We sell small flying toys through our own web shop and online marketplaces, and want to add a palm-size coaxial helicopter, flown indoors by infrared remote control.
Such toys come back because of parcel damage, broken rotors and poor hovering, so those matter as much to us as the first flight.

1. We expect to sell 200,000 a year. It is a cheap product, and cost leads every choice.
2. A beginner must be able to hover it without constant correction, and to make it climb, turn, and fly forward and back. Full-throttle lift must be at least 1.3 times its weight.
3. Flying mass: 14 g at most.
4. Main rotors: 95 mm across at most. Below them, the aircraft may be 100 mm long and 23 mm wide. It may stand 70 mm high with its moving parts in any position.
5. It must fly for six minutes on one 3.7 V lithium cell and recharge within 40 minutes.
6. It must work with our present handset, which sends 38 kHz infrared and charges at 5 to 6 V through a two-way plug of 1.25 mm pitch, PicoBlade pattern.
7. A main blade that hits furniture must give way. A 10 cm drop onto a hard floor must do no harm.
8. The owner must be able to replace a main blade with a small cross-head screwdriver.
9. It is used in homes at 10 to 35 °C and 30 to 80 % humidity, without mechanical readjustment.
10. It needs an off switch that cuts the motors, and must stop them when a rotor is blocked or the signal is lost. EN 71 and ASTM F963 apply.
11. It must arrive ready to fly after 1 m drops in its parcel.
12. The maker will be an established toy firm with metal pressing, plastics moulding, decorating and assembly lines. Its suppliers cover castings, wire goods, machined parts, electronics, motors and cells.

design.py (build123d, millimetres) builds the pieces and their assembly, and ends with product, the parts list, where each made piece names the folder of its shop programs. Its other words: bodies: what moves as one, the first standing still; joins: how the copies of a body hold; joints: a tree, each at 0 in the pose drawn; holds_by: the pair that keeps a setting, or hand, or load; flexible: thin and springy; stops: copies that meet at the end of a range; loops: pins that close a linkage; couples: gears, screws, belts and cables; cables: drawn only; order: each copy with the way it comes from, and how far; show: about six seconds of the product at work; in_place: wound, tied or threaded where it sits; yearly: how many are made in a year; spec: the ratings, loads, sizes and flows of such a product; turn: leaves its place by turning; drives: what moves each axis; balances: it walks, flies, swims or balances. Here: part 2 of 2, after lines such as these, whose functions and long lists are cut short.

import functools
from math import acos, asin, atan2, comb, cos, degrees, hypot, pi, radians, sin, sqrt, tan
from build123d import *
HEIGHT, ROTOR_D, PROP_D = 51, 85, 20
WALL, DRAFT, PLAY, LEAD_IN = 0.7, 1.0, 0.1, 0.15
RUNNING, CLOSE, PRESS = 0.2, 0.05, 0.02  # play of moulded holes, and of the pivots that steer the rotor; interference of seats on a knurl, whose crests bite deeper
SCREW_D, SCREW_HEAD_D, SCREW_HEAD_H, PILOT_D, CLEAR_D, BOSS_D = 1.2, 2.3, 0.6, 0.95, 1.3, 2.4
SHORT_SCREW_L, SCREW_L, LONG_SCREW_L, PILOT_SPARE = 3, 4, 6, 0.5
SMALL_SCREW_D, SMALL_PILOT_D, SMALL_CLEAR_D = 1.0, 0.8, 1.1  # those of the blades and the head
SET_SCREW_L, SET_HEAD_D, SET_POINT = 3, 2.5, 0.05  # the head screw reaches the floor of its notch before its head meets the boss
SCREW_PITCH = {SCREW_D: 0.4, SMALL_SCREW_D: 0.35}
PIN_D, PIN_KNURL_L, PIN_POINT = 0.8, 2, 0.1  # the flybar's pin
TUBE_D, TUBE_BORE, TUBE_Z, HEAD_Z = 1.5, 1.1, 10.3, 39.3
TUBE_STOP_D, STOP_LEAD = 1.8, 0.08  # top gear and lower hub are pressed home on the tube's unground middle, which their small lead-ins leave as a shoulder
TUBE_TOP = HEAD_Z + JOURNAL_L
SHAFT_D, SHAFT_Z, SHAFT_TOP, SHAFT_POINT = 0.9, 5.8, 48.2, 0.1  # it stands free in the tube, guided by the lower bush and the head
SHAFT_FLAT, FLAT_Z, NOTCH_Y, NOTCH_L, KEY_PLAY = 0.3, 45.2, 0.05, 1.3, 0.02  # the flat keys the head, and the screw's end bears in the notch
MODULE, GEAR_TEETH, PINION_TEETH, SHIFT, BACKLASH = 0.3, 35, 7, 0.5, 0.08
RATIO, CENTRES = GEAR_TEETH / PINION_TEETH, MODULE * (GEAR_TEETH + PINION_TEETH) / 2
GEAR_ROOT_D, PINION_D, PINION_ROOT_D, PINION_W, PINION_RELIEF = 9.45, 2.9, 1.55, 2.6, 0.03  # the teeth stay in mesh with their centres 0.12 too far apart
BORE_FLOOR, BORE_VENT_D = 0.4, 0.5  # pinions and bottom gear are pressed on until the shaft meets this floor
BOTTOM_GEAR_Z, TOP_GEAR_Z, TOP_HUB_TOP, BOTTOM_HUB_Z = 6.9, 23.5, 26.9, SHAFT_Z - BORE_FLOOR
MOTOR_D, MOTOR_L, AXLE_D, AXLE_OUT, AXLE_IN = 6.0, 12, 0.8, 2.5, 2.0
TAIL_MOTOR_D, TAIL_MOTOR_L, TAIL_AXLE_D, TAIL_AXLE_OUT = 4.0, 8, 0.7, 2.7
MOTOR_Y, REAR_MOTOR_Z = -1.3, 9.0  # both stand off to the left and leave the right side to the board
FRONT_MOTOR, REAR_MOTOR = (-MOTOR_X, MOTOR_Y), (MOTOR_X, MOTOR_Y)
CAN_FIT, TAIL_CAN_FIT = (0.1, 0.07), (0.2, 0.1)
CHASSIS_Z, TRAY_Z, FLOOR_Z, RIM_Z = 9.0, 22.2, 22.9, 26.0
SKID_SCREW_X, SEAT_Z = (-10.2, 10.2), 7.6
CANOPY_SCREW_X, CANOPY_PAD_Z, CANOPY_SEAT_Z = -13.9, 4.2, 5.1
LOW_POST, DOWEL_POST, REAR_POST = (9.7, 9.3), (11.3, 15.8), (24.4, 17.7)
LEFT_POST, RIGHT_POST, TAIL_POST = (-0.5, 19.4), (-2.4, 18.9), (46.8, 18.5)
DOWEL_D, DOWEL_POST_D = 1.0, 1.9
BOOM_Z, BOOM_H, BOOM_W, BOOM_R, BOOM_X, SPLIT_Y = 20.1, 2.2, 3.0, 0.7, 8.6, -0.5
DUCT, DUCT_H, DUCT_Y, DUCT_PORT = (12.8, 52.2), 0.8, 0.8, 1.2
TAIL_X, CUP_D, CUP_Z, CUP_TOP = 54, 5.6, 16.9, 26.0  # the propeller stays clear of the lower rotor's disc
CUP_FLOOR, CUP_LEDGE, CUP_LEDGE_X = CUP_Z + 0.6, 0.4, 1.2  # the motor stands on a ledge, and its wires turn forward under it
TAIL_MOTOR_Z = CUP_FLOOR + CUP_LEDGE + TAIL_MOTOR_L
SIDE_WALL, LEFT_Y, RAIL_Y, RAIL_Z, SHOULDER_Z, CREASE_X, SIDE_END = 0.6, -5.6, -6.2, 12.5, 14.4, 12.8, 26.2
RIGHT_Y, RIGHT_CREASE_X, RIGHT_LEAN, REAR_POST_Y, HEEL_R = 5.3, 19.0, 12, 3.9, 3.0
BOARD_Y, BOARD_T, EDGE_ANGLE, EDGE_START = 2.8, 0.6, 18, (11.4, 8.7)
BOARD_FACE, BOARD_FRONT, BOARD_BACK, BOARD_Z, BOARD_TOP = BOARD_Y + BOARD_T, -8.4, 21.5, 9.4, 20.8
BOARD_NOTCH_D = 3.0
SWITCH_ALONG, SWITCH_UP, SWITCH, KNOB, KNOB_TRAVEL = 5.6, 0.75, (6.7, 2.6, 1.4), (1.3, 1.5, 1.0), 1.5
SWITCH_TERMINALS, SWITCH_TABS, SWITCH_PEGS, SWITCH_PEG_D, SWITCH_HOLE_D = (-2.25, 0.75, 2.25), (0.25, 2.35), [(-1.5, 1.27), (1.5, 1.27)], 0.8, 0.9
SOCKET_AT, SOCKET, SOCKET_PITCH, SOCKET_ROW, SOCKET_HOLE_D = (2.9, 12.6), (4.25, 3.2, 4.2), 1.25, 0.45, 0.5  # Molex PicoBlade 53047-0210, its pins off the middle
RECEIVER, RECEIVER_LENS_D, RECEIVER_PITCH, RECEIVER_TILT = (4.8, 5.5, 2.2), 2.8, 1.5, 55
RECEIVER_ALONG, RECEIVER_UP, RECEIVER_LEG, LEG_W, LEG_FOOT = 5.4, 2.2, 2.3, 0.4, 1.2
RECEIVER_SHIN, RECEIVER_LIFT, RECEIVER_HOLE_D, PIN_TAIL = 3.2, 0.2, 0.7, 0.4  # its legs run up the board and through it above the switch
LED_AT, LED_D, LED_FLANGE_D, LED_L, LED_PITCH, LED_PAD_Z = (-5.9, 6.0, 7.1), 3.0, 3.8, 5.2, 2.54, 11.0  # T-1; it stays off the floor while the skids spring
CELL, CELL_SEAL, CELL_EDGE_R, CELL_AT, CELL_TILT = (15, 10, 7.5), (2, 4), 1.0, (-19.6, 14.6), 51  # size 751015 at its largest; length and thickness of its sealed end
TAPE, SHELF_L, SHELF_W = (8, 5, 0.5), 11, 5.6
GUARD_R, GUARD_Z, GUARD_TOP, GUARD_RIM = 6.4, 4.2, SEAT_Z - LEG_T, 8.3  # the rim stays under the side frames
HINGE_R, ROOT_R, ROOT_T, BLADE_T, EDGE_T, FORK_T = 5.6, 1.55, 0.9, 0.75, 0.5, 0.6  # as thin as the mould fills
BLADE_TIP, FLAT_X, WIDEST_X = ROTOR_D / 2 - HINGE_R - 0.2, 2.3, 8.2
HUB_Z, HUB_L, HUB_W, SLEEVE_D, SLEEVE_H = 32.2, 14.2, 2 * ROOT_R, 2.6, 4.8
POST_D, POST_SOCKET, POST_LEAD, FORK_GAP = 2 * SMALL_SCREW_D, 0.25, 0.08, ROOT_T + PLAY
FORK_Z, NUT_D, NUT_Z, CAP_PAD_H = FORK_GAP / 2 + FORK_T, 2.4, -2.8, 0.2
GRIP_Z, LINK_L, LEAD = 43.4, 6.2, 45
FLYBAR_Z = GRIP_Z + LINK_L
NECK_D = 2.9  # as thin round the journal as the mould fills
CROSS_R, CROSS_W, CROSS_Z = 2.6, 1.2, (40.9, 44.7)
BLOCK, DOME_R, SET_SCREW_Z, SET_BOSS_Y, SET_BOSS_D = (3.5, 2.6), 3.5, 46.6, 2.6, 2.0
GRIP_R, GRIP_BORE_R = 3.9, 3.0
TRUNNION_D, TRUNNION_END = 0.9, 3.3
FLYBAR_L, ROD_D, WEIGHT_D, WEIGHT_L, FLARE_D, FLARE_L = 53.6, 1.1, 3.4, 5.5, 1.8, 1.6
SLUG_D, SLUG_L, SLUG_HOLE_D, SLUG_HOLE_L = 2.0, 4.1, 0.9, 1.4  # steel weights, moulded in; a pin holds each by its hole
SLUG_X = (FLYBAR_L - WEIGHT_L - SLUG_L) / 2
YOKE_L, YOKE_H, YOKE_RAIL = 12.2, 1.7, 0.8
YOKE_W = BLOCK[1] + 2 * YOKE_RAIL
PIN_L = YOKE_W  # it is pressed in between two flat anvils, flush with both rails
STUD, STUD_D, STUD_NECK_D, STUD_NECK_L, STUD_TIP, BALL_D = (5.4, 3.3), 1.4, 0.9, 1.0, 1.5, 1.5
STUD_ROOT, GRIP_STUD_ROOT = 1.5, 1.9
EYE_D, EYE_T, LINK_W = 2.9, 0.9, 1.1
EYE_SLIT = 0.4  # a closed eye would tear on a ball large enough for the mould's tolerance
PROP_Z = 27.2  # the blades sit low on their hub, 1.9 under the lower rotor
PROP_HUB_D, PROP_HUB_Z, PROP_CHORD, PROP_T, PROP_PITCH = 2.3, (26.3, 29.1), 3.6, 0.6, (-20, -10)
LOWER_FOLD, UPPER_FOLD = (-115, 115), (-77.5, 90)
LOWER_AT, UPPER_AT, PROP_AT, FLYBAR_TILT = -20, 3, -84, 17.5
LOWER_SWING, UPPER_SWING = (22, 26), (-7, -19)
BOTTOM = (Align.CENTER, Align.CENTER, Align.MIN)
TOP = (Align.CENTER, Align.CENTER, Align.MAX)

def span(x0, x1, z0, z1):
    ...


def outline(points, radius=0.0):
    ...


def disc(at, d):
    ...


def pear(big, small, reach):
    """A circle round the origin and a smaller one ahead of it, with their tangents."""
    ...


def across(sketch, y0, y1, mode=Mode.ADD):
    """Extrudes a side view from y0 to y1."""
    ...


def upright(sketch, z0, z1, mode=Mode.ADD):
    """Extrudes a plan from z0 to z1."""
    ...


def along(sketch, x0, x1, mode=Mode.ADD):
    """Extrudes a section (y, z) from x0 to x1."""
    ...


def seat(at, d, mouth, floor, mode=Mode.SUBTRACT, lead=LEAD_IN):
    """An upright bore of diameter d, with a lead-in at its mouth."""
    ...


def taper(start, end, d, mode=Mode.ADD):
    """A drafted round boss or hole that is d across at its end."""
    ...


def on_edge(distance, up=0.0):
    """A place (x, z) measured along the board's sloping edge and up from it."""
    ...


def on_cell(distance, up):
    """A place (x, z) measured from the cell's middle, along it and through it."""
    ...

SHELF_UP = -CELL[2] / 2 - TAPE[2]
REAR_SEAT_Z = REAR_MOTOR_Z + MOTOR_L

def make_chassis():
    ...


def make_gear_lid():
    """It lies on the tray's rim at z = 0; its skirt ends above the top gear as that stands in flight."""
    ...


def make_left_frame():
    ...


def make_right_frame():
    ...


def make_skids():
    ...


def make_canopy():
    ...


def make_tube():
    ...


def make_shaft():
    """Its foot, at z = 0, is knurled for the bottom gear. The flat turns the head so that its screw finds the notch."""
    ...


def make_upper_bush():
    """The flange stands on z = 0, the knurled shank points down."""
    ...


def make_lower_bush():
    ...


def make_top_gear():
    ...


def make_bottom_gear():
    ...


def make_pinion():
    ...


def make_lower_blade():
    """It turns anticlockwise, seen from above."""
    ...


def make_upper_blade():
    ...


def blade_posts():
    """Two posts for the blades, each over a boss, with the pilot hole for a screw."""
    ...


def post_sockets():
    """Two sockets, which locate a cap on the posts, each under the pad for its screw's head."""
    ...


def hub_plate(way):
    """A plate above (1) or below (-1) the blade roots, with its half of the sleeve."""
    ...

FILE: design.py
@functools.cache
def make_lower_hub():
    """The spacer between the plates ends in two wedges, on whose flanks a folded blade comes to lie."""
    fold = radians(LOWER_FOLD[1])
    nose = HINGE_R - ROOT_R / sin(fold)
    wedge = [(nose + HUB_W / 2 / tan(fold), -HUB_W / 2), (nose, 0), (nose + HUB_W / 2 / tan(fold), HUB_W / 2)]
    with BuildPart() as hub:
        hub_plate(-1)
        upright(outline(wedge + [(-x, -y) for x, y in wedge]), -FORK_GAP / 2, FORK_GAP / 2)
        blade_posts()
        seat((0, 0), TUBE_D - PRESS, -SLEEVE_H / 2, FORK_GAP / 2, lead=STOP_LEAD)
    return hub.part


@functools.cache
def make_hub_cap():
    """It slips over the tube."""
    with BuildPart() as cap:
        hub_plate(1)
        post_sockets()
        seat((0, 0), TUBE_D + PLAY, FORK_GAP / 2, SLEEVE_H / 2)
    return cap.part


# ---------------------------------------------------------------- head, grip and flybar

@functools.cache
def head_bore():
    """The journal for the tube, and above it the keyed bore whose floor stands on the shaft."""
    with BuildPart() as bore:
        seat((0, 0), SHAFT_D + KEY_PLAY, TUBE_TOP - GRIP_Z, SHAFT_TOP - GRIP_Z, Mode.ADD, (TUBE_BORE - SHAFT_D - KEY_PLAY) / 2)
        upright(outline(span(-SHAFT_D, SHAFT_D, SHAFT_FLAT + KEY_PLAY / 2, SHAFT_D)), FLAT_Z + RUNNING - GRIP_Z, SHAFT_TOP - GRIP_Z, Mode.SUBTRACT)
        seat((0, 0), TUBE_D + CLOSE, HEAD_Z - GRIP_Z, TUBE_TOP - GRIP_Z, Mode.ADD)
    return bore.part


@functools.cache
def head_cross_holes():
    with BuildPart() as holes:
        across(disc((0, LINK_L), PIN_D - PRESS), -SET_BOSS_Y, SET_BOSS_Y)
        across(disc((0, SET_SCREW_Z - GRIP_Z), SMALL_PILOT_D), -SET_BOSS_Y, SET_BOSS_Y)
    return holes.part


@functools.cache
def make_head():
    """x lies along the flybar and the origin on the grip's axis."""
    with BuildPart() as head:
        with BuildSketch():
            RectangleRounded(BLOCK[0] + 0.1, BLOCK[1] + 0.1, 0.6)
        extrude(amount=HEIGHT - GRIP_Z, taper=0.7)
        with BuildPart(mode=Mode.INTERSECT):
            upright(disc((0, 0), 2 * DOME_R), 0, HEIGHT - GRIP_Z - DOME_R)
            with Locations((0, 0, HEIGHT - GRIP_Z - DOME_R)):
                Sphere(DOME_R)
        taper((0, 0, 0), (0, 0, HEAD_Z - GRIP_Z), NECK_D)
        # A cross: two arms carry the trunnions, the other two stop the grip's tilt
        with BuildSketch(Plane.XY.offset(CROSS_Z[0] - GRIP_Z)):
            for angle in (LEAD, LEAD + 90):
                Rectangle(2 * CROSS_R, CROSS_W, rotation=angle)
            Circle(CROSS_R, mode=Mode.INTERSECT)
        extrude(amount=CROSS_Z[1] - CROSS_Z[0])
        with Locations(Rot(0, 0, LEAD)):
            Cylinder(TRUNNION_D / 2, 2 * TRUNNION_END, rotation=(0, 90, 0))
        # Boss for the cross screw
        with BuildPart():
            across(outline(span(-SET_BOSS_D / 2, SET_BOSS_D / 2, 0, SET_SCREW_Z - GRIP_Z)), -SET_BOSS_Y, SET_BOSS_Y)
            across(disc((0, SET_SCREW_Z - GRIP_Z), SET_BOSS_D), -SET_BOSS_Y, SET_BOSS_Y)
            upright(outline(span(-SET_BOSS_D / 2, SET_BOSS_D / 2, -SET_BOSS_Y, SET_BOSS_Y), 0.6), 0, LINK_L, Mode.INTERSECT)
        add([head_bore(), head_cross_holes()], mode=Mode.SUBTRACT)
    return head.part


def stud(root):
    """A stud along -y: a shoulder, a neck, the ball for a link's eye at the origin, and a round tip that leads the eye on."""
    neck, ball = STUD_NECK_D / 2, BALL_D / 2
    meets = sqrt(ball ** 2 - neck ** 2)
    with BuildPart() as peg:
        with BuildSketch():
            with BuildLine():
                Polyline((0, -STUD_TIP), (0, root), (STUD_D / 2, root), (STUD_D / 2, STUD_NECK_L), (neck, STUD_NECK_L), (neck, meets))
                ThreePointArc((neck, meets), (ball, 0), (neck, -meets))
                Line((neck, -meets), (neck, neck - STUD_TIP))
                RadiusArc((neck, neck - STUD_TIP), (0, -STUD_TIP), neck)
            make_face()
        revolve(axis=Axis.Y)
    return peg.part


def grip_plate(way):
    """One half of the ring, above (1) or below (-1) the grip's axis. It is stepped at both ends for the blade roots, which fold against the steps."""
    step = HINGE_R - ROOT_R - PLAY
    with BuildSketch() as plan:
        with PolarLocations(0, 2):
            add(pear(GRIP_R, HUB_W / 2, HINGE_R))
        with BuildSketch(mode=Mode.SUBTRACT):
            Circle(GRIP_BORE_R)
            Rectangle(2 * CROSS_R + RUNNING, 2 * GRIP_R, mode=Mode.INTERSECT)
    upright(plan.sketch, *sorted((0, way * FORK_Z)))
    for end in (-1, 1):
        upright(outline(span(end * step, end * HUB_L, -GRIP_R, GRIP_R)), -FORK_GAP / 2, FORK_GAP / 2, Mode.SUBTRACT)
    along(disc((0, 0), TRUNNION_D + PLAY), -TRUNNION_END - LEAD_IN, TRUNNION_END + LEAD_IN, Mode.SUBTRACT)


@functools.cache
def make_grip_cap():
    with BuildPart() as cap:
        grip_plate(1)
        post_sockets()
    return cap.part


@functools.cache
def make_grip():
    """x lies along the blades; the studs stand under the flybar's."""
    elbow = (Rot(0, 0, -LEAD) * Pos(STUD[0], GRIP_STUD_ROOT - STUD[1])).position
    with BuildPart() as arm:
        with Locations(Rot(0, 0, -LEAD) * Pos(STUD[0], -STUD[1])):
            add(stud(GRIP_STUD_ROOT))
        upright(disc((elbow.X, elbow.Y), STUD_D + 0.2), -STUD_D / 2 - 0.1, STUD_D / 2 + 0.1)
        upright(outline([(elbow.X - 0.6, elbow.Y), (elbow.X + 0.6, elbow.Y), (2.0, -2.9), (0.6, -3.3)]), -STUD_D / 2 - 0.1, 0)
    with BuildPart() as grip:
        grip_plate(-1)
        add([arm.part, arm.part.rotate(Axis.Z, 180)])
        blade_posts()
    return grip.part


@functools.cache
def make_flybar():
    tip, neck = FLYBAR_L / 2, FLYBAR_L / 2 - WEIGHT_L
    with BuildPart() as half:
        with BuildSketch() as profile:
            add(outline([(YOKE_L / 2 - 0.3, 0), (tip, 0), (tip, WEIGHT_D / 2), (neck, WEIGHT_D / 2), (neck, FLARE_D / 2), (neck - FLARE_L, ROD_D / 2), (YOKE_L / 2 - 0.3, ROD_D / 2)]))
            fillet(profile.vertices().group_by(Axis.Y)[-1], 0.3)
        revolve(axis=Axis.X)
        along(disc((0, 0), SLUG_D), SLUG_X, SLUG_X + SLUG_L, Mode.SUBTRACT)
        along(disc((0, 0), SLUG_HOLE_D), SLUG_X, tip, Mode.SUBTRACT)
        with Locations((STUD[0], -STUD[1])):
            add(stud(STUD_ROOT))
    with BuildPart() as flybar:
        with BuildSketch():
            RectangleRounded(YOKE_L, YOKE_W, 0.5)
            RectangleRounded(YOKE_L - 2 * YOKE_RAIL - 0.4, BLOCK[1] + RUNNING, 0.5, mode=Mode.SUBTRACT)
        extrude(amount=YOKE_H / 2, both=True)
        add([half.part, half.part.rotate(Axis.Z, 180)])
        across(disc((0, 0), PIN_D + CLOSE), -YOKE_W, YOKE_W, Mode.SUBTRACT)
    return flybar.part


def make_pin():
    """Its knurled middle sits in the head; the flybar rocks on its smooth ends."""
    with BuildPart() as pin:
        Cylinder(PIN_D / 2, PIN_L)
        chamfer(pin.edges().filter_by(GeomType.CIRCLE), PIN_POINT)
    return pin.part


def make_slug():
    with BuildPart() as slug:
        Cylinder(SLUG_D / 2, SLUG_L, align=BOTTOM)
        upright(disc((0, 0), SLUG_HOLE_D), SLUG_L - SLUG_HOLE_L, SLUG_L, Mode.SUBTRACT)
    return slug.part


@functools.cache
def make_link():
    """Flat in xy, the upper eye at the origin; each eye is a socket that snaps on its ball."""
    with BuildPart() as link:
        with BuildSketch():
            with Locations((0, 0), (0, -LINK_L)):
                Circle(EYE_D / 2)
            with Locations((0, -LINK_L / 2)):
                Rectangle(LINK_W, LINK_L)
            with Locations((0, EYE_D / 2), (0, -LINK_L - EYE_D / 2)):
                Rectangle(EYE_SLIT, EYE_D, mode=Mode.SUBTRACT)
        extrude(amount=EYE_T / 2, both=True)
        with Locations((0, 0), (0, -LINK_L)):
            Sphere((BALL_D + CLOSE) / 2, mode=Mode.SUBTRACT)
    return link.part


def prop_sheet(upper=0.5, lower=-0.5):
    """One twisted blade's sheet, from the axis to past the tip."""
    sections = []
    for share in (0, 0.5, 1.1):
        rise = PROP_CHORD * tan(radians(PROP_PITCH[0] + (PROP_PITCH[1] - PROP_PITCH[0]) * share))
        corners = [(-PROP_CHORD, lower * PROP_T - rise), (PROP_CHORD, lower * PROP_T + rise), (PROP_CHORD, upper * PROP_T + rise), (-PROP_CHORD, upper * PROP_T - rise)]
        sections.append(Plane.YZ.offset(share * PROP_D / 2) * outline(corners))
    with BuildPart() as sheet:
        loft(sections)
    return sheet.part


@functools.cache
def make_propeller():
    with BuildPart() as blade:
        add(prop_sheet())
        with BuildSketch(Plane.XY.offset(-PROP_CHORD)):
            with Locations((PROP_D / 4 + 0.1, 0)):
                Ellipse(PROP_D / 4 - 0.1, PROP_CHORD / 2)
        extrude(amount=2 * PROP_CHORD, mode=Mode.INTERSECT)
    with BuildPart() as propeller:
        upright(disc((0, 0), PROP_HUB_D), PROP_HUB_Z[0] - PROP_Z, PROP_HUB_Z[1] - PROP_Z)
        fillet(propeller.edges().sort_by(Axis.Z)[-1], 0.3)
        add([blade.part, blade.part.rotate(Axis.Z, 180)])
        seat((0, 0), TAIL_AXLE_D - PRESS, PROP_HUB_Z[0] - PROP_Z, TAIL_MOTOR_Z + TAIL_AXLE_OUT - PROP_Z)
    return propeller.part


# ---------------------------------------------------------------- board and bought parts

SOCKET_PINS = [(SOCKET_AT[0] + way * SOCKET_PITCH / 2, SOCKET_AT[1] + SOCKET_ROW) for way in (-1, 1)]
RECEIVER_PINS = [on_edge(RECEIVER_ALONG + k * RECEIVER_PITCH, RECEIVER_UP + RECEIVER_SHIN) for k in (-1, 0, 1)]
PART_HOLES = [(SOCKET_PINS, SOCKET_HOLE_D), (RECEIVER_PINS, RECEIVER_HOLE_D), ([on_edge(SWITCH_ALONG + x, SWITCH_UP + y) for x, y in SWITCH_PEGS], SWITCH_HOLE_D)]
BOARD_HOLES = [(RIGHT_POST, CLEAR_D), (DOWEL_POST, DOWEL_D + RUNNING)]
BOARD_OUTLINE = [(BOARD_FRONT, BOARD_Z), (LOW_POST[0] - BOARD_NOTCH_D / 2, BOARD_Z), (LOW_POST[0] - BOARD_NOTCH_D / 2, LOW_POST[1] + BOARD_NOTCH_D / 2), (EDGE_START[0], LOW_POST[1] + BOARD_NOTCH_D / 2), EDGE_START,
                 on_edge((BOARD_BACK - EDGE_START[0]) / cos(radians(EDGE_ANGLE))), (BOARD_BACK, BOARD_TOP), (BOARD_FRONT, BOARD_TOP)]
BOARD_CORNER_R = 0.5
# Solder pads for the wires
CELL_PADS, FRONT_PADS, REAR_PADS = [(-7.2, 17.2), (-7.2, 19.4)], [(-7.1, 15.2), (-7.1, 13.5)], [(6.9, 19.5), (8.7, 19.5)]  # outer face
TAIL_PADS = [(17.8, 19.7), (20.0, 19.7)]  # inner face


def make_board():
    """The bare board: its x is the helicopter's -x, its y the height, and its top side looks to the right."""
    with BuildPart() as board:
        with BuildSketch():
            add(outline([(-x, z) for x, z in BOARD_OUTLINE], BOARD_CORNER_R))
            for (x, z), d in [*BOARD_HOLES, *((at, d) for places, d in PART_HOLES for at in places)]:
                add(disc((-x, z), d), mode=Mode.SUBTRACT)
        extrude(amount=BOARD_T)
    return board.part


def make_motor(d, length, axle_d):
    """The front face lies at z = 0, the shaft points up."""
    with BuildPart() as can:
        Cylinder(d / 2, length, align=TOP)
        chamfer(can.edges().filter_by(GeomType.CIRCLE), 0.15)
        Cylinder(axle_d / 2 + 0.02, AXLE_IN, align=TOP, mode=Mode.SUBTRACT)
    return can.part


def make_axle(d, out):
    with BuildPart() as axle:
        upright(disc((0, 0), d), -AXLE_IN, out)
    return axle.part


def make_cell():
    """A pouch, with the sealed end and its protection circuit, as wide as the cell, toward +x."""
    length, width, thick = CELL
    with BuildPart() as cell:
        along(outline(span(-width / 2, width / 2, -thick / 2, thick / 2), CELL_EDGE_R), -length / 2, length / 2 - CELL_SEAL[0])
        along(outline(span(-width / 2, width / 2, -CELL_SEAL[1] / 2, CELL_SEAL[1] / 2)), length / 2 - CELL_SEAL[0], length / 2)
    return cell.part


def make_tape():
    with BuildPart() as tape:
        Box(*TAPE, align=BOTTOM)
    return tape.part


def make_switch():
    """Laid out like the board: it lies on z = 0, and its knob comes out at y = 0, toward -y."""
    with BuildPart() as case:
        Box(*SWITCH, align=(Align.CENTER, Align.MIN, Align.MIN))
        with Locations(*[(x, SWITCH[1]) for x in SWITCH_TERMINALS]):
            Box(LEG_W, 0.9, 0.15, align=(Align.CENTER, Align.MIN, Align.MIN))
        with Locations(*[(0, y) for y in SWITCH_TABS]):
            Box(SWITCH[0] + 1, LEG_W, 0.15, align=BOTTOM)
        with Locations(*SWITCH_PEGS):
            Cylinder(SWITCH_PEG_D / 2, 0.5, align=TOP)
        upright(outline(span(-(KNOB[0] + KNOB_TRAVEL) / 2, (KNOB[0] + KNOB_TRAVEL) / 2, 0, 1.0)), (SWITCH[2] - KNOB[2]) / 2 - 0.03, (SWITCH[2] + KNOB[2]) / 2 + 0.03, Mode.SUBTRACT)
        upright(outline(span(-KNOB[0] - KNOB_TRAVEL / 2 - 0.5, KNOB[0] + KNOB_TRAVEL / 2 + 0.5, 0.3, 1.6)), (SWITCH[2] - KNOB[2]) / 2 - 0.03, (SWITCH[2] + KNOB[2]) / 2 + 0.03, Mode.SUBTRACT)
    return case.part


def make_knob():
    with BuildPart() as knob:
        upright(outline(span(-KNOB[0] / 2, KNOB[0] / 2, -KNOB[1], 0.5)), (SWITCH[2] - KNOB[2]) / 2, (SWITCH[2] + KNOB[2]) / 2)
        upright(outline(span(-KNOB[0] - 0.45, KNOB[0] + 0.45, 0.33, 1.57)), (SWITCH[2] - KNOB[2]) / 2, (SWITCH[2] + KNOB[2]) / 2)
    return knob.part


def make_socket():
    with BuildPart() as socket:
        Box(*SOCKET, align=BOTTOM)
        with Locations((0, 0, 1.2)):
            Box(SOCKET[0] - 1, SOCKET[1] - 1, SOCKET[2], align=BOTTOM, mode=Mode.SUBTRACT)
        for way in (-1, 1):
            upright(disc((way * SOCKET_PITCH / 2, SOCKET_ROW), SOCKET_HOLE_D - PLAY), -BOARD_T - PIN_TAIL, SOCKET[2] - 0.7)
    return socket.part


def make_receiver():
    """Its three legs run along +y under z = 0 and turn up through the board; the body hangs away from the board, lens down."""
    width, length, thick = RECEIVER
    with BuildPart() as receiver:
        with Locations(Pos(0, 0, -RECEIVER_LIFT - LEG_W / 2) * Rot(90 - RECEIVER_TILT, 0, 0)):
            with Locations((0, -RECEIVER_LEG, 0)):
                Box(width, length, thick, align=(Align.CENTER, Align.MAX, Align.CENTER))
                with Locations((0, -length * 0.6, thick / 2 - 0.3)):
                    Sphere(RECEIVER_LENS_D / 2, rotation=(90, 0, 0))
                    Cylinder(RECEIVER_LENS_D / 2, length * 0.6, rotation=(-90, 0, 0), align=BOTTOM)
            with GridLocations(RECEIVER_PITCH, 0, 3, 1):
                Box(LEG_W, RECEIVER_LEG, LEG_W, align=(Align.CENTER, Align.MAX, Align.CENTER))
        with Locations((0, RECEIVER_SHIN, -RECEIVER_LIFT)), GridLocations(RECEIVER_PITCH, 0, 3, 1):
            with Locations((0, -RECEIVER_SHIN / 2, 0)):
                Box(LEG_W, RECEIVER_SHIN + LEG_W, LEG_W, align=TOP)
            Box(LEG_W, LEG_W, RECEIVER_LIFT + BOARD_T + PIN_TAIL, align=BOTTOM)
    return receiver.part


def make_led():
    """It hangs from its flange at z = 0; the legs are cranked up to the board."""
    inward, up = BOARD_FACE + LEG_W / 2 - LED_AT[1], LED_PAD_Z + LEG_FOOT / 2 - LED_AT[2]
    middle = [(0, 0), (0, 0.7), (inward, up - 1.7), (inward, up)]
    with BuildPart() as led:
        Cylinder(LED_D / 2, LED_L, align=TOP)
        fillet(led.edges().sort_by(Axis.Z)[0], LED_D / 2 - 0.05)
        Cylinder(LED_FLANGE_D / 2, 1, align=TOP)
        for x in (-LED_PITCH / 2, LED_PITCH / 2):
            along(outline([(y - LEG_W / 2, z - 0.1) for y, z in middle] + [(y + LEG_W / 2, z + 0.1) for y, z in middle[::-1]]), x - LEG_W / 2, x + LEG_W / 2)
    return led.part


@functools.cache
def make_screw(length, d=SCREW_D, head_d=SCREW_HEAD_D, point=0.25):
    with BuildPart() as screw:
        Cylinder(head_d / 2, SCREW_HEAD_H, align=BOTTOM)
        fillet(screw.edges().sort_by(Axis.Z)[-1], 0.35)
        with Locations((0, 0, SCREW_HEAD_H)):
            for angle in (0, 90):
                Box(1.4, 0.3, 0.45, rotation=(0, 0, angle), align=TOP, mode=Mode.SUBTRACT)
        Cylinder(d / 2, length, align=TOP)
        chamfer(screw.edges().sort_by(Axis.Z)[0], point)
    return screw.part


# ---------------------------------------------------------------- places

def grip_at(tilt):
    return Pos(0, 0, GRIP_Z) * Rot(0, 0, UPPER_AT) * Rot(-tilt, 0, 0)


def flybar_at(tilt):
    return Pos(0, 0, FLYBAR_Z) * Rot(0, 0, UPPER_AT - LEAD) * Rot(0, -tilt, 0)


def eyes(flybar_tilt, grip_tilt, way):
    """The middles of a link's upper and lower eye."""
    neck = Pos(way * STUD[0], -way * STUD[1], 0)
    return (flybar_at(flybar_tilt) * neck).position, (grip_at(grip_tilt) * Rot(0, 0, -LEAD) * neck).position


def grip_tilt_for(flybar_tilt):
    """The links lift the grip's studs as far as the flybar's."""
    return degrees(asin(STUD[0] * sin(radians(flybar_tilt)) / GRIP_LEVER))


def flybar_stop():
    """The flybar's tilt at which the grip's ring meets the head's cross."""
    grip_stop = degrees(acos(CROSS_R / hypot(GRIP_BORE_R, FORK_Z)) - atan2(FORK_Z, GRIP_BORE_R))
    return degrees(asin(GRIP_LEVER * sin(radians(grip_stop)) / STUD[0]))


def link_at(way):
    upper, lower = eyes(FLYBAR_TILT, GRIP_TILT, way)
    sideways = (upper - lower).cross(PIVOT_AXIS).normalized()
    return Plane(upper, x_dir=sideways, z_dir=sideways.cross(upper - lower)).location


def pinion_at(motor, z, gear_angle):
    """A pinion on its motor, turned so that it meshes with a gear that stands at gear_angle."""
    bearing = degrees(atan2(motor[1], motor[0]))
    return Pos(*motor, z) * Rot(0, 0, bearing + 180 + 180 / PINION_TEETH - (gear_angle - bearing) * RATIO)


def from_left(at, y):
    return Pos(at[0], y, at[1]) * Rot(90, 0, 0)


def from_right(at, y):
    return Pos(at[0], y, at[1]) * Rot(-90, 0, 0)


def on_board(at, y, angle=0):
    return Plane((at[0], y, at[1]), x_dir=(-cos(radians(angle)), 0, -sin(radians(angle))), z_dir=(0, 1, 0)).location


def way_of(place, direction):
    return (place * Pos(*direction)).position - place.position


GRIP_LEVER = STUD[0] * sin(radians(LEAD)) + STUD[1] * cos(radians(LEAD))
GRIP_TILT, FLYBAR_STOP = grip_tilt_for(FLYBAR_TILT), round(flybar_stop(), 1)
FLIP = Rot(180, 0, 0)
HUB_PLACE = Pos(0, 0, HUB_Z) * Rot(0, 0, LOWER_AT)
HEAD_PLACE = Pos(0, 0, GRIP_Z) * Rot(0, 0, UPPER_AT - LEAD)
GRIP_PLACE, FLYBAR_PLACE = grip_at(GRIP_TILT), flybar_at(FLYBAR_TILT)
PIVOT_AXIS = way_of(HEAD_PLACE, (0, -1, 0))
LOWER_HINGES = [HUB_PLACE * Rot(0, 0, a) * Pos(HINGE_R, 0, 0) for a in (0, 180)]
UPPER_HINGES = [GRIP_PLACE * Rot(0, 0, a) * Pos(HINGE_R, 0, 0) for a in (0, 180)]
CELL_PLACE = Pos(CELL_AT[0], 0, CELL_AT[1]) * Rot(0, -CELL_TILT, 0)
SWITCH_PLACE = on_board(on_edge(SWITCH_ALONG, SWITCH_UP), BOARD_FACE, EDGE_ANGLE)
PINION_OUT = AXLE_OUT + BORE_FLOOR - PINION_W

if __name__ == "__main__":
    main_motor, axle, slug = make_motor(MOTOR_D, MOTOR_L, AXLE_D), make_axle(AXLE_D, AXLE_OUT), make_slug()
    short_screw, screw = make_screw(SHORT_SCREW_L), make_screw(SCREW_L)
    front, rear, tail = Pos(*FRONT_MOTOR, TRAY_Z), Pos(*REAR_MOTOR, REAR_MOTOR_Z) * FLIP, Pos(TAIL_X, 0, TAIL_MOTOR_Z)
    assembly = Compound(children=[
        Location() * make_chassis(),  # Chassis-1
        Location() * make_left_frame(),  # Left frame-1
        Location() * make_right_frame(),  # Right frame-1
        Location() * make_skids(),  # Skids-1
        Location() * make_canopy(),  # Canopy-1
        Pos(0, 0, RIM_Z) * make_gear_lid(),  # Gear lid-1
        Pos(0, 0, FLOOR_Z) * make_upper_bush(),  # Upper bush-1
        Pos(0, 0, CHASSIS_Z) * FLIP * make_lower_bush(),  # Lower bush-1
        *[place * main_motor for place in (front, rear)],  # Main motor
        *[place * axle for place in (front, rear)],  # Main motor shaft
        pinion_at(FRONT_MOTOR, TRAY_Z + PINION_OUT, LOWER_AT) * make_pinion(),  # Pinion-1
        pinion_at(REAR_MOTOR, REAR_MOTOR_Z - PINION_OUT, UPPER_AT - LEAD) * FLIP * make_pinion(),  # Pinion-2
        tail * make_motor(TAIL_MOTOR_D, TAIL_MOTOR_L, TAIL_AXLE_D),  # Tail motor-1
        tail * make_axle(TAIL_AXLE_D, TAIL_AXLE_OUT),  # Tail motor shaft-1
        Pos(TAIL_X, 0, PROP_Z) * Rot(0, 0, PROP_AT) * make_propeller(),  # Tail propeller-1
        Pos(0, 0, TUBE_Z) * make_tube(),  # Outer tube-1
        Pos(0, 0, TOP_GEAR_Z) * Rot(0, 0, LOWER_AT) * make_top_gear(),  # Top gear-1
        HUB_PLACE * make_lower_hub(),  # Lower hub-1
        HUB_PLACE * make_hub_cap(),  # Hub cap-1
        *[place * Rot(0, 0, swing) * make_lower_blade() for place, swing in zip(LOWER_HINGES, LOWER_SWING)],  # Lower blade
        Pos(0, 0, SHAFT_Z) * Rot(0, 0, UPPER_AT - LEAD) * make_shaft(),  # Inner shaft-1
        Pos(0, 0, BOTTOM_GEAR_Z) * Rot(0, 0, UPPER_AT - LEAD) * make_bottom_gear(),  # Bottom gear-1
        HEAD_PLACE * make_head(),  # Head-1
        HEAD_PLACE * from_right((0, SET_SCREW_Z - GRIP_Z), NOTCH_Y + SET_SCREW_L) * make_screw(SET_SCREW_L, SMALL_SCREW_D, SET_HEAD_D, SET_POINT),  # Head screw-1
        HEAD_PLACE * from_right((0, LINK_L), 0) * make_pin(),  # Pivot pin-1
        GRIP_PLACE * make_grip(),  # Upper grip-1
        GRIP_PLACE * make_grip_cap(),  # Grip cap-1
        *[place * Rot(0, 0, swing) * make_upper_blade() for place, swing in zip(UPPER_HINGES, UPPER_SWING)],  # Upper blade
        *[place * Pos(0, 0, FORK_Z + CAP_PAD_H) * make_screw(SCREW_L, SMALL_SCREW_D) for place in LOWER_HINGES + UPPER_HINGES],  # Blade screw
        FLYBAR_PLACE * make_flybar(),  # Flybar-1
        *[FLYBAR_PLACE * Rot(0, 90 * way, 0) * Pos(0, 0, SLUG_X) * slug for way in (1, -1)],  # Flybar weight
        *[link_at(way) * make_link() for way in (1, -1)],  # Link
        on_board((0, 0), BOARD_Y) * make_board(),  # Control board-1
        SWITCH_PLACE * make_switch(),  # Switch-1
        SWITCH_PLACE * Pos(-KNOB_TRAVEL / 2, 0, 0) * make_knob(),  # Switch knob-1
        on_board(SOCKET_AT, BOARD_FACE) * make_socket(),  # Charging socket-1
        on_board(on_edge(RECEIVER_ALONG, RECEIVER_UP), BOARD_Y, EDGE_ANGLE) * make_receiver(),  # Infrared receiver-1
        Pos(*LED_AT) * make_led(),  # LED-1
        CELL_PLACE * Pos(0, 0, SHELF_UP) * make_tape(),  # Foam tape-1
        CELL_PLACE * make_cell(),  # Cell-1
        *[from_left(at, y) * short_screw for at, y in ((LOW_POST, RAIL_Y), (LEFT_POST, LEFT_Y))],  # Short screw
        *[from_right(at, y + SIDE_WALL) * short_screw for at, y in ((LOW_POST, RIGHT_Y), (REAR_POST, REAR_POST_Y))],  # Short screw
        from_left(TAIL_POST, -BOOM_W / 2) * screw,  # Screw-1
        *[Pos(x, 0, GUARD_TOP) * FLIP * screw for x in SKID_SCREW_X],  # Screw
        Pos(CANOPY_SCREW_X, 0, CANOPY_PAD_Z) * FLIP * screw,  # Screw-4
        from_right(RIGHT_POST, RIGHT_Y + SIDE_WALL) * make_screw(LONG_SCREW_L),  # Long screw-1
    ])


def made(folder, material, finish):
    return {"folder": folder, "material": material, "finish": finish}

def tapping(length, d=SCREW_D, kind="low pan head"):
    return {"bought": f"thread-forming screw {d:g} x {length}, cross recess, {kind}", "finish": "nickel", "material": "steel",
            "threads": [{"male": True, "d": d, "pitch": -SCREW_PITCH[d], "from": [0, 0, 0], "to": [0, 0, -length]}]}


def hinge(name, on, at, axis=(0, 0, 1), **more):
    return {"name": name, "type": "hinge", "on": on, "moves": name, "at": list(at), "axis": list(axis), **more}


def blade_hinge(name, on, place, fold, swing):
    """A blade swings freely, and flies out straight as its rotor turns."""
    return hinge(name, on, place.position, way_of(place, (0, 0, 1)), range=[a - swing for a in fold], holds_by="load")


def wire(d, colour, *points):
    points = [Vector(p) for p in points]
    ways = [(points[min(k + 1, len(points) - 1)] - p).normalized() if k == 0 else (p - points[k - 1]).normalized() if k == len(points) - 1
            else ((points[k + 1] - p).normalized() + (p - points[k - 1]).normalized()).normalized() for k, p in enumerate(points)]
    return {"d": d, "finish": colour, "through": [["frame", list(p), list(way)] for p, way in zip(points, ways)]}


def cell_lead(colour, y, up, pad):
    """Out of the sealed end, over to the right and down to the board."""
    x, z = on_cell(CELL[0] / 2, up)
    return wire(0.5, colour, (x, y, z), (x + 1.1, y + 0.4, z + 0.6), (BOARD_FRONT - 1.3, BOARD_FACE + 1.1, (z + pad[1]) / 2 + 0.7), (pad[0] - 1.2, BOARD_FACE + 1.0, pad[1] + 0.7), (pad[0], BOARD_FACE + 0.2, pad[1]))


def front_lead(colour, out, pad):
    """From under the can, forward round its ring and the board's edge."""
    x, base, edge = FRONT_MOTOR[0] - 0.4 - out, TRAY_Z - MOTOR_L, BOARD_FRONT - 0.5 - out
    return wire(0.35, colour, (x, -0.5, base), (x - 0.2, 0, base - 0.9), (x - 0.9, 1.1, base - 1.1), (edge + 0.3, 2.2, base - 0.5), (edge, 2.7, base + 1.0),
                (edge, BOARD_FACE, pad[1] - 1.2), (BOARD_FRONT, BOARD_FACE + 0.7, pad[1] - 0.3), (pad[0], BOARD_FACE + 0.15, pad[1]))


def rear_lead(colour, x, y, pad):
    top = REAR_SEAT_Z + 1.0
    return wire(0.35, colour, (x, y, REAR_SEAT_Z), (x + 0.25, y + 0.4, top - 0.25), (x + 0.6, y + 1.4, top), (pad[0] - 0.3, BOARD_Y, top),
                (pad[0], BOARD_FACE + 1.2, BOARD_TOP), (pad[0], BOARD_FACE + 0.15, pad[1]))


def tail_lead(colour, y, z, pad):
    """From under the can, up inside the cup and along the boom's duct."""
    rise, port, base = TAIL_X - TAIL_MOTOR_D / 2 - TAIL_CAN_FIT[0] / 2, DUCT[0] + DUCT_PORT / 2, CUP_FLOOR + CUP_LEDGE
    return wire(0.15, colour, (TAIL_X - 0.6, y, base), (TAIL_X - 1.1, y, base - 0.3), (rise + 0.4, y, base - 0.28), (rise, y, base + 0.2), (rise, y, base + 0.8), (rise, y, z - 0.6), (rise, y, z - 0.2), (rise - 0.2, y, z), (rise - 0.6, y, z),
                (rise - 2, y, z), (port + 2, y, z), (port + 0.7, y, z), (port, y + 0.7, z), (port, BOOM_W / 2, z), (port + 0.6, BOOM_W / 2 + 0.5, z), (pad[0] - 0.8, BOOM_W / 2 + 0.6, z - 0.1), (pad[0], BOARD_Y - 0.1, pad[1]))


def put(copies, way, travel):
    return {"put": copies.split(", "), "from": list(way), "travel": travel}


UP, DOWN, LEFT, RIGHT = (0, 0, 1), (0, 0, -1), (0, -1, 0), (0, 1, 0)
GRIP_UP, SWITCH_WAY = way_of(GRIP_PLACE, UP), way_of(SWITCH_PLACE, (1, 0, 0))
LEVEL = {"flybar": -FLYBAR_TILT}
# It hovers near 4860 rpm with 0.66 mNm on each rotor. Full throttle gives near 5900 rpm and a thrust of about 1.5 times its weight.
STALL, MESH_EFFICIENCY, FULL_RPM = 0.0005, 0.9, 5900  # N m at the motor, which bears a third of that for a whole flight
ROTOR_DRIVE = {"rated": round(STALL / 3 * RATIO * MESH_EFFICIENCY, 5), "peak": round(STALL * RATIO * MESH_EFFICIENCY, 5), "speed": 6 * FULL_RPM}
BLADE_PULL = 2  # N, outward on each blade at full throttle
BLACK, BLADE_BLACK, POM = "#17181c plastic", "#2b2d33 plastic", "acetal (POM)"
MAIN_MOTOR = "coreless DC motor 6 x 12, 4.5 ohm, 3.7 V, 52000 rpm, stall 0.5 mNm 0.82 A, knurled shaft, clockwise with red on plus"
TAIL_MOTOR = "coreless DC motor 4 x 8, 3.7 V, 50000 rpm, stall 0.1 mNm 0.25 A, knurled shaft"
SLIDE_SWITCH = "slide switch SPDT 6.7 x 2.6 x 1.4 (PCM12 pattern), side knob, 50 mA"

product = {
    "name": "Mini coaxial RC helicopter",
    "yearly": 200000,
    # The thin black pieces are nylon, which fills walls that ABS would not
    "pieces": {
        "Chassis": made("chassis", "PA6", BLACK),
        "Left frame": made("left_frame", "PA6", BLACK),
        "Right frame": made("right_frame", "PA6", BLACK),
        "Skids": made("skids", "PA6", BLACK),
        "Canopy": made("canopy", "PP", "#f5c814 plastic"),
        "Gear lid": made("gear_lid", "PA6", BLACK),
        "Upper bush": made("upper_bush", "brass C360", "brass"),
        "Lower bush": made("lower_bush", "brass C360", "brass"),
        "Pinion": made("pinion", "PA6", "white plastic"),
        "Top gear": made("top_gear", POM, "white plastic"),
        "Bottom gear": made("bottom_gear", POM, "white plastic"),
        "Outer tube": made("outer_tube", "stainless steel 304", "stainless steel"),
        "Inner shaft": made("inner_shaft", "steel C45", "steel"),
        "Lower hub": made("lower_hub", "PA6", BLACK),
        "Hub cap": made("hub_cap", "PA6", BLACK),
        "Lower blade": made("lower_blade", "PA6", BLADE_BLACK),
        "Upper blade": made("upper_blade", "PA6", BLADE_BLACK),
        "Head": made("head", POM, BLACK),
        "Upper grip": made("upper_grip", "PA6", BLACK),
        "Grip cap": made("grip_cap", "PA6", BLACK),
        "Flybar": made("flybar", "PA6", BLACK),
        "Flybar weight": made("flybar_weight", "cold-heading steel C10C", "blackened steel"),
        "Pivot pin": made("pivot_pin", "stainless steel 304", "stainless steel"),
        "Link": {**made("link", POM, BLACK), "flexible": True},  # its slit eyes spring over the balls
        "Tail propeller": made("tail_propeller", "PA6", BLADE_BLACK),
        "Control board": made("control_board", "FR4", "black"),
        "Main motor": {"bought": MAIN_MOTOR, "finish": "nickel", "material": "steel", "grams": 1.15},
        "Main motor shaft": {"bought": MAIN_MOTOR, "finish": "steel", "material": "steel", "grams": 0.02},
        "Tail motor": {"bought": TAIL_MOTOR, "finish": "nickel", "material": "steel", "grams": 0.45},
        "Tail motor shaft": {"bought": TAIL_MOTOR, "finish": "steel", "material": "steel", "grams": 0.014},
        "Cell": {"bought": "lithium polymer pouch cell 751015, 3.7 V 75 mAh, 30C, charged at up to 3C, with protection circuit", "finish": "aluminium", "grams": 2.2},
        "Foam tape": {"bought": "double-sided foam tape 8 x 5 x 0.5", "finish": "white plastic", "material": "foam", "grams": 0.01},
        "Switch": {"bought": SLIDE_SWITCH, "finish": "nickel", "grams": 0.07},
        "Switch knob": {"bought": SLIDE_SWITCH, "finish": "#b9975b plastic", "grams": 0.01},
        "Charging socket": {"bought": "pin header Molex PicoBlade 53047-0210, 1.25 mm, 1 A", "finish": "#eee8d8 plastic", "grams": 0.05},
        "Infrared receiver": {"bought": "infrared receiver module 38 kHz, 2.7 to 5.5 V", "finish": "#1d2622 plastic", "grams": 0.15},
        "LED": {"bought": "white LED T-1 (3 mm), 20 mA, legs cranked", "finish": "clear", "grams": 0.1},
        "Head screw": tapping(SET_SCREW_L, SMALL_SCREW_D, "wide head, flat end"),
        "Short screw": tapping(SHORT_SCREW_L),
        "Screw": tapping(SCREW_L),
        "Blade screw": tapping(SCREW_L, SMALL_SCREW_D),
        "Long screw": tapping(LONG_SCREW_L),
    },
    "bodies": {
        "frame": ["Chassis-1"],
        "lower rotor": ["Outer tube-1", "Top gear-1", "Lower hub-1", "Hub cap-1", "Blade screw-1", "Blade screw-2"],
        "upper rotor": ["Inner shaft-1", "Bottom gear-1", "Head-1", "Head screw-1", "Pivot pin-1"],
        "grip": ["Upper grip-1", "Grip cap-1", "Blade screw-3", "Blade screw-4"],
        "flybar": ["Flybar-1", "Flybar weight-1", "Flybar weight-2"],
        "front motor": ["Main motor shaft-1", "Pinion-1"],
        "rear motor": ["Main motor shaft-2", "Pinion-2"],
        "tail propeller": ["Tail motor shaft-1", "Tail propeller-1"],
        "switch": ["Switch knob-1"],
        **{f"{name.lower()} {k}": [f"{name}-{k}"] for name in ("Lower blade", "Upper blade", "Link") for k in (1, 2)},
    },
    "joins": [
        *[[name, "Chassis-1", "press"] for name in ("Upper bush-1", "Lower bush-1", "Main motor-1", "Main motor-2", "Tail motor-1", "Gear lid-1")],
        *[[f"Pinion-{k}", f"Main motor shaft-{k}", "press"] for k in (1, 2)],
        *[[f"Flybar weight-{k}", "Flybar-1", "overmould"] for k in (1, 2)],
        ["Tail propeller-1", "Tail motor shaft-1", "press"],
        *[[name, "Outer tube-1", "press"] for name in ("Top gear-1", "Lower hub-1")],
        ["Bottom gear-1", "Inner shaft-1", "press"], ["Pivot pin-1", "Head-1", "press"],
        *[[name, "Control board-1", "solder"] for name in ("Switch-1", "Charging socket-1", "Infrared receiver-1", "LED-1")],
        ["Foam tape-1", "Chassis-1", "glue"], ["Cell-1", "Foam tape-1", "glue"],  # the tape's own adhesive
        ["Canopy-1", "Chassis-1", "snap"],
    ],
    "joints": [
        hinge("lower rotor", "frame", (0, 0, FLOOR_Z)),
        hinge("upper rotor", "frame", (0, 0, CHASSIS_Z)),
        hinge("front motor", "frame", (*FRONT_MOTOR, TRAY_Z)),
        hinge("rear motor", "frame", (*REAR_MOTOR, REAR_MOTOR_Z)),
        hinge("tail propeller", "frame", (TAIL_X, 0, TAIL_MOTOR_Z)),
        hinge("flybar", "upper rotor", FLYBAR_PLACE.position, PIVOT_AXIS, range=[-FLYBAR_STOP - FLYBAR_TILT, FLYBAR_STOP - FLYBAR_TILT], holds_by="load"),
        {**hinge("grip", "upper rotor", GRIP_PLACE.position), "type": "turn-slide", "about": list(way_of(GRIP_PLACE, (-1, 0, 0)))},
        *[{**hinge(f"link {k}", "flybar", eyes(FLYBAR_TILT, GRIP_TILT, way)[0], PIVOT_AXIS), "type": "ball"} for k, way in ((1, 1), (2, -1))],
        *[blade_hinge(f"lower blade {k + 1}", "lower rotor", LOWER_HINGES[k], LOWER_FOLD, LOWER_SWING[k]) for k in (0, 1)],
        *[blade_hinge(f"upper blade {k + 1}", "grip", UPPER_HINGES[k], UPPER_FOLD, UPPER_SWING[k]) for k in (0, 1)],
        {"name": "switch", "type": "slide", "on": "frame", "moves": "switch", "at": list(SWITCH_PLACE.position), "axis": list(SWITCH_WAY), "range": [0, KNOB_TRAVEL], "holds_by": ["Switch knob-1", "Switch-1"]},
    ],
    "loops": [{"between": [f"link {k}", "grip"], "at": list(eyes(FLYBAR_TILT, GRIP_TILT, way)[1]), "axis": list(PIVOT_AXIS), "type": "ball"} for k, way in ((1, 1), (2, -1))],
    "stops": [
        *[{"joint": "flybar", "at": way * FLYBAR_STOP - FLYBAR_TILT, "between": ["Upper grip-1", "Head-1"]} for way in (-1, 1)],
        *[{"joint": f"lower blade {k + 1}", "at": at - LOWER_SWING[k], "between": [f"Lower blade-{k + 1}", "Lower hub-1"]} for k in (0, 1) for at in LOWER_FOLD],
        *[{"joint": f"upper blade {k + 1}", "at": at - UPPER_SWING[k], "between": [f"Upper blade-{k + 1}", "Upper grip-1"]} for k in (0, 1) for at in UPPER_FOLD],
        *[{"joint": "switch", "at": at, "between": ["Switch knob-1", "Switch-1"]} for at in (0, KNOB_TRAVEL)],
    ],
    "couples": [
        {"follows": "front motor", "drive": "lower rotor", "ratio": -RATIO, "between": ["Pinion-1", "Top gear-1"]},
        {"follows": "rear motor", "drive": "upper rotor", "ratio": -RATIO, "between": ["Pinion-2", "Bottom gear-1"]},
    ],
    "drives": [
        {"joint": "lower rotor", "by": ["Main motor-1", "Main motor shaft-1"], **ROTOR_DRIVE},
        {"joint": "upper rotor", "by": ["Main motor-2", "Main motor shaft-2"], **ROTOR_DRIVE},
        {"joint": "tail propeller", "by": ["Tail motor-1", "Tail motor shaft-1"], "rated": 0.00003, "peak": 0.0001, "speed": 210000},
    ],
    "balances": True,
    # Rails: CELL, 3.7 V (3.0 to 4.2), 0.66 A in flight and 1.9 A with all motors stalled, from the cell through its red and black leads.
    #   RUN is CELL behind MOSFET Q7; the slide switch works its gate, and so cuts all three motors. +3V0, 15 mA, comes from RUN through regulator U3.
    #   CHARGE, 5 to 6 V from the transmitter's lead, comes in at the socket; U4 charges the cell with 0.18 A.
    # Front motor (lower rotor): RUN and MOSFET Q1, 0.82 A at stall, red and blue leads. Rear motor (upper rotor): RUN and Q2, red and blue leads.
    #   Both turn clockwise, seen from their shafts; the rear one hangs upside down, so the rotors turn against each other.
    # Tail motor: bridge Q3 to Q6 (0.63 A), which no state of its two pins shorts; 0.25 A at stall, 0.45 A reversed at speed; two enamelled wires through the boom.
    # Shunt R9 lies in the cell's return. U1 stops all motors, until the throttle is closed, when they draw more for 0.5 s than turning ones would:
    #   at full throttle a blocked rotor adds 0.46 A (9 mV) and a blocked tail propeller 0.17 A (3 mV); the converter's step is 0.54 mV.
    # The gyro U2 and the infrared receiver feed controller U1 on the board; the LED lights from RUN.
    "cables": [
        cell_lead("red plastic", 3.6, -1.2, CELL_PADS[0]), cell_lead("black plastic", 2.4, 0.4, CELL_PADS[1]),
        front_lead("red plastic", 0.5, FRONT_PADS[0]), front_lead("blue plastic", 0, FRONT_PADS[1]),
        rear_lead("red plastic", REAR_MOTOR[0] + 0.1, REAR_MOTOR[1] - 0.8, REAR_PADS[0]), rear_lead("blue plastic", REAR_MOTOR[0] + 0.7, REAR_MOTOR[1] - 0.5, REAR_PADS[1]),
        tail_lead("copper", 0.2, BOOM_Z - 0.1, TAIL_PADS[0]), tail_lead("red paint", -0.1, BOOM_Z + 0.2, TAIL_PADS[1]),
    ],
    "order": [
        {"put": ["Chassis-1"]},
        put("Upper bush-1", UP, 8), put("Lower bush-1", DOWN, 8),
        {"group": "front drive", "steps": [{"put": ["Main motor-1", "Main motor shaft-1"]}, put("Pinion-1", UP, 5)]},
        put("@front drive", DOWN, 22),
        {"group": "rear drive", "steps": [{"put": ["Main motor-2", "Main motor shaft-2"]}, put("Pinion-2", DOWN, 5)]},
        put("@rear drive", DOWN, 18),
        put("Tail motor-1, Tail motor shaft-1", UP, 12), put("Tail propeller-1", UP, 5),
        {"group": "electronics", "steps": [{"put": ["Control board-1"]}, put("Switch-1, Switch knob-1", RIGHT, 6), put("Charging socket-1, LED-1", RIGHT, 6), put("Infrared receiver-1", LEFT, 6)]},
        put("@electronics", RIGHT, 15),
        put("Right frame-1", RIGHT, 8), put("Short screw-3, Short screw-4, Long screw-1", RIGHT, 10),
        put("Left frame-1", LEFT, 10), put("Screw-1, Short screw-1, Short screw-2", LEFT, 10),
        {"group": "outer tube", "steps": [{"put": ["Outer tube-1"]}, put("Top gear-1", DOWN, 18)]},
        put("@outer tube", UP, 20), put("Gear lid-1", UP, 18),
        {"group": "lower rotor", "steps": [
            {"put": ["Lower hub-1"]},
            put("Lower blade-1, Lower blade-2", UP, 4), put("Hub cap-1", UP, 10), put("Blade screw-1, Blade screw-2", UP, 6)]},
        put("@lower rotor", UP, 20),
        {"group": "inner shaft", "steps": [{"put": ["Inner shaft-1"]}, put("Bottom gear-1", DOWN, 5)]},
        put("@inner shaft", DOWN, 44),
        {"group": "upper rotor", "steps": [
            {"put": ["Head-1"]},
            {"put": ["Upper grip-1"], "turn": {"at": list(GRIP_PLACE.position), "axis": list(way_of(GRIP_PLACE, (1, 0, 0))), "angle": GRIP_TILT}, "from": list(DOWN), "travel": 8},
            put("Upper blade-1, Upper blade-2", GRIP_UP, 4),
            {"put": ["Grip cap-1"], "path": [list(GRIP_UP * 0.5), [0, 0, 12]]},
            put("Blade screw-3, Blade screw-4", GRIP_UP, 6),
            {"group": "flybar", "steps": [{"put": ["Flybar weight-1", "Flybar weight-2"]}, {"put": ["Flybar-1"], "in_place": "poured"}]},  # injection-moulded over its weights
            put("@flybar", UP, 6), put("Pivot pin-1", PIVOT_AXIS, 6),
            put("Link-1", PIVOT_AXIS, 4), put("Link-2", -PIVOT_AXIS, 4)]},
        put("@upper rotor", UP, 12), put("Head screw-1", -PIVOT_AXIS, 6),
        put("Skids-1", DOWN, 10), put("Screw-2, Screw-3", DOWN, 8),
        put("Foam tape-1", way_of(CELL_PLACE, UP), 8), put("Cell-1", way_of(CELL_PLACE, UP), 10),
        put("Canopy-1", (-1, 0, 0), 28), put("Screw-4", DOWN, 6),  # the ears are spread by hand and let go over their pegs
    ],
    "show": [
        {"move": {"switch": KNOB_TRAVEL}, "seconds": 0.4},
        {"light": True, "seconds": 0.2},
        {"move": {"lower rotor": 180, "upper rotor": -180, **LEVEL, **{f"lower blade {k + 1}": -LOWER_SWING[k] for k in (0, 1)}, **{f"upper blade {k + 1}": -UPPER_SWING[k] for k in (0, 1)}}, "seconds": 1.2},
        {"move": {"lower rotor": 900, "upper rotor": -900, "tail propeller": -1440, "flybar": -FLYBAR_TILT - 12}, "seconds": 1.5, "steady": True},
        {"move": {"lower rotor": 1620, "upper rotor": -1620, "tail propeller": 0, "flybar": -FLYBAR_TILT + 12}, "seconds": 1.5, "steady": True},
        {"move": {"lower rotor": 2160, "upper rotor": -2340, **LEVEL}, "seconds": 1.2, "steady": True},
    ],
    "spec": {"grams": 12.3, "volts": 3.7, "watts": 2.4, "run_hours": 0.1, "loads": [
        {"on": f"{name} blade-1", "newtons": BLADE_PULL, "way": list(way_of(place, (1, 0, 0))), "at": list((place * Pos(BLADE_TIP / 2, 0, 0)).position)}
        for name, place in (("Lower", LOWER_HINGES[0] * Rot(0, 0, LOWER_SWING[0])), ("Upper", UPPER_HINGES[0] * Rot(0, 0, UPPER_SWING[0])))]},
}
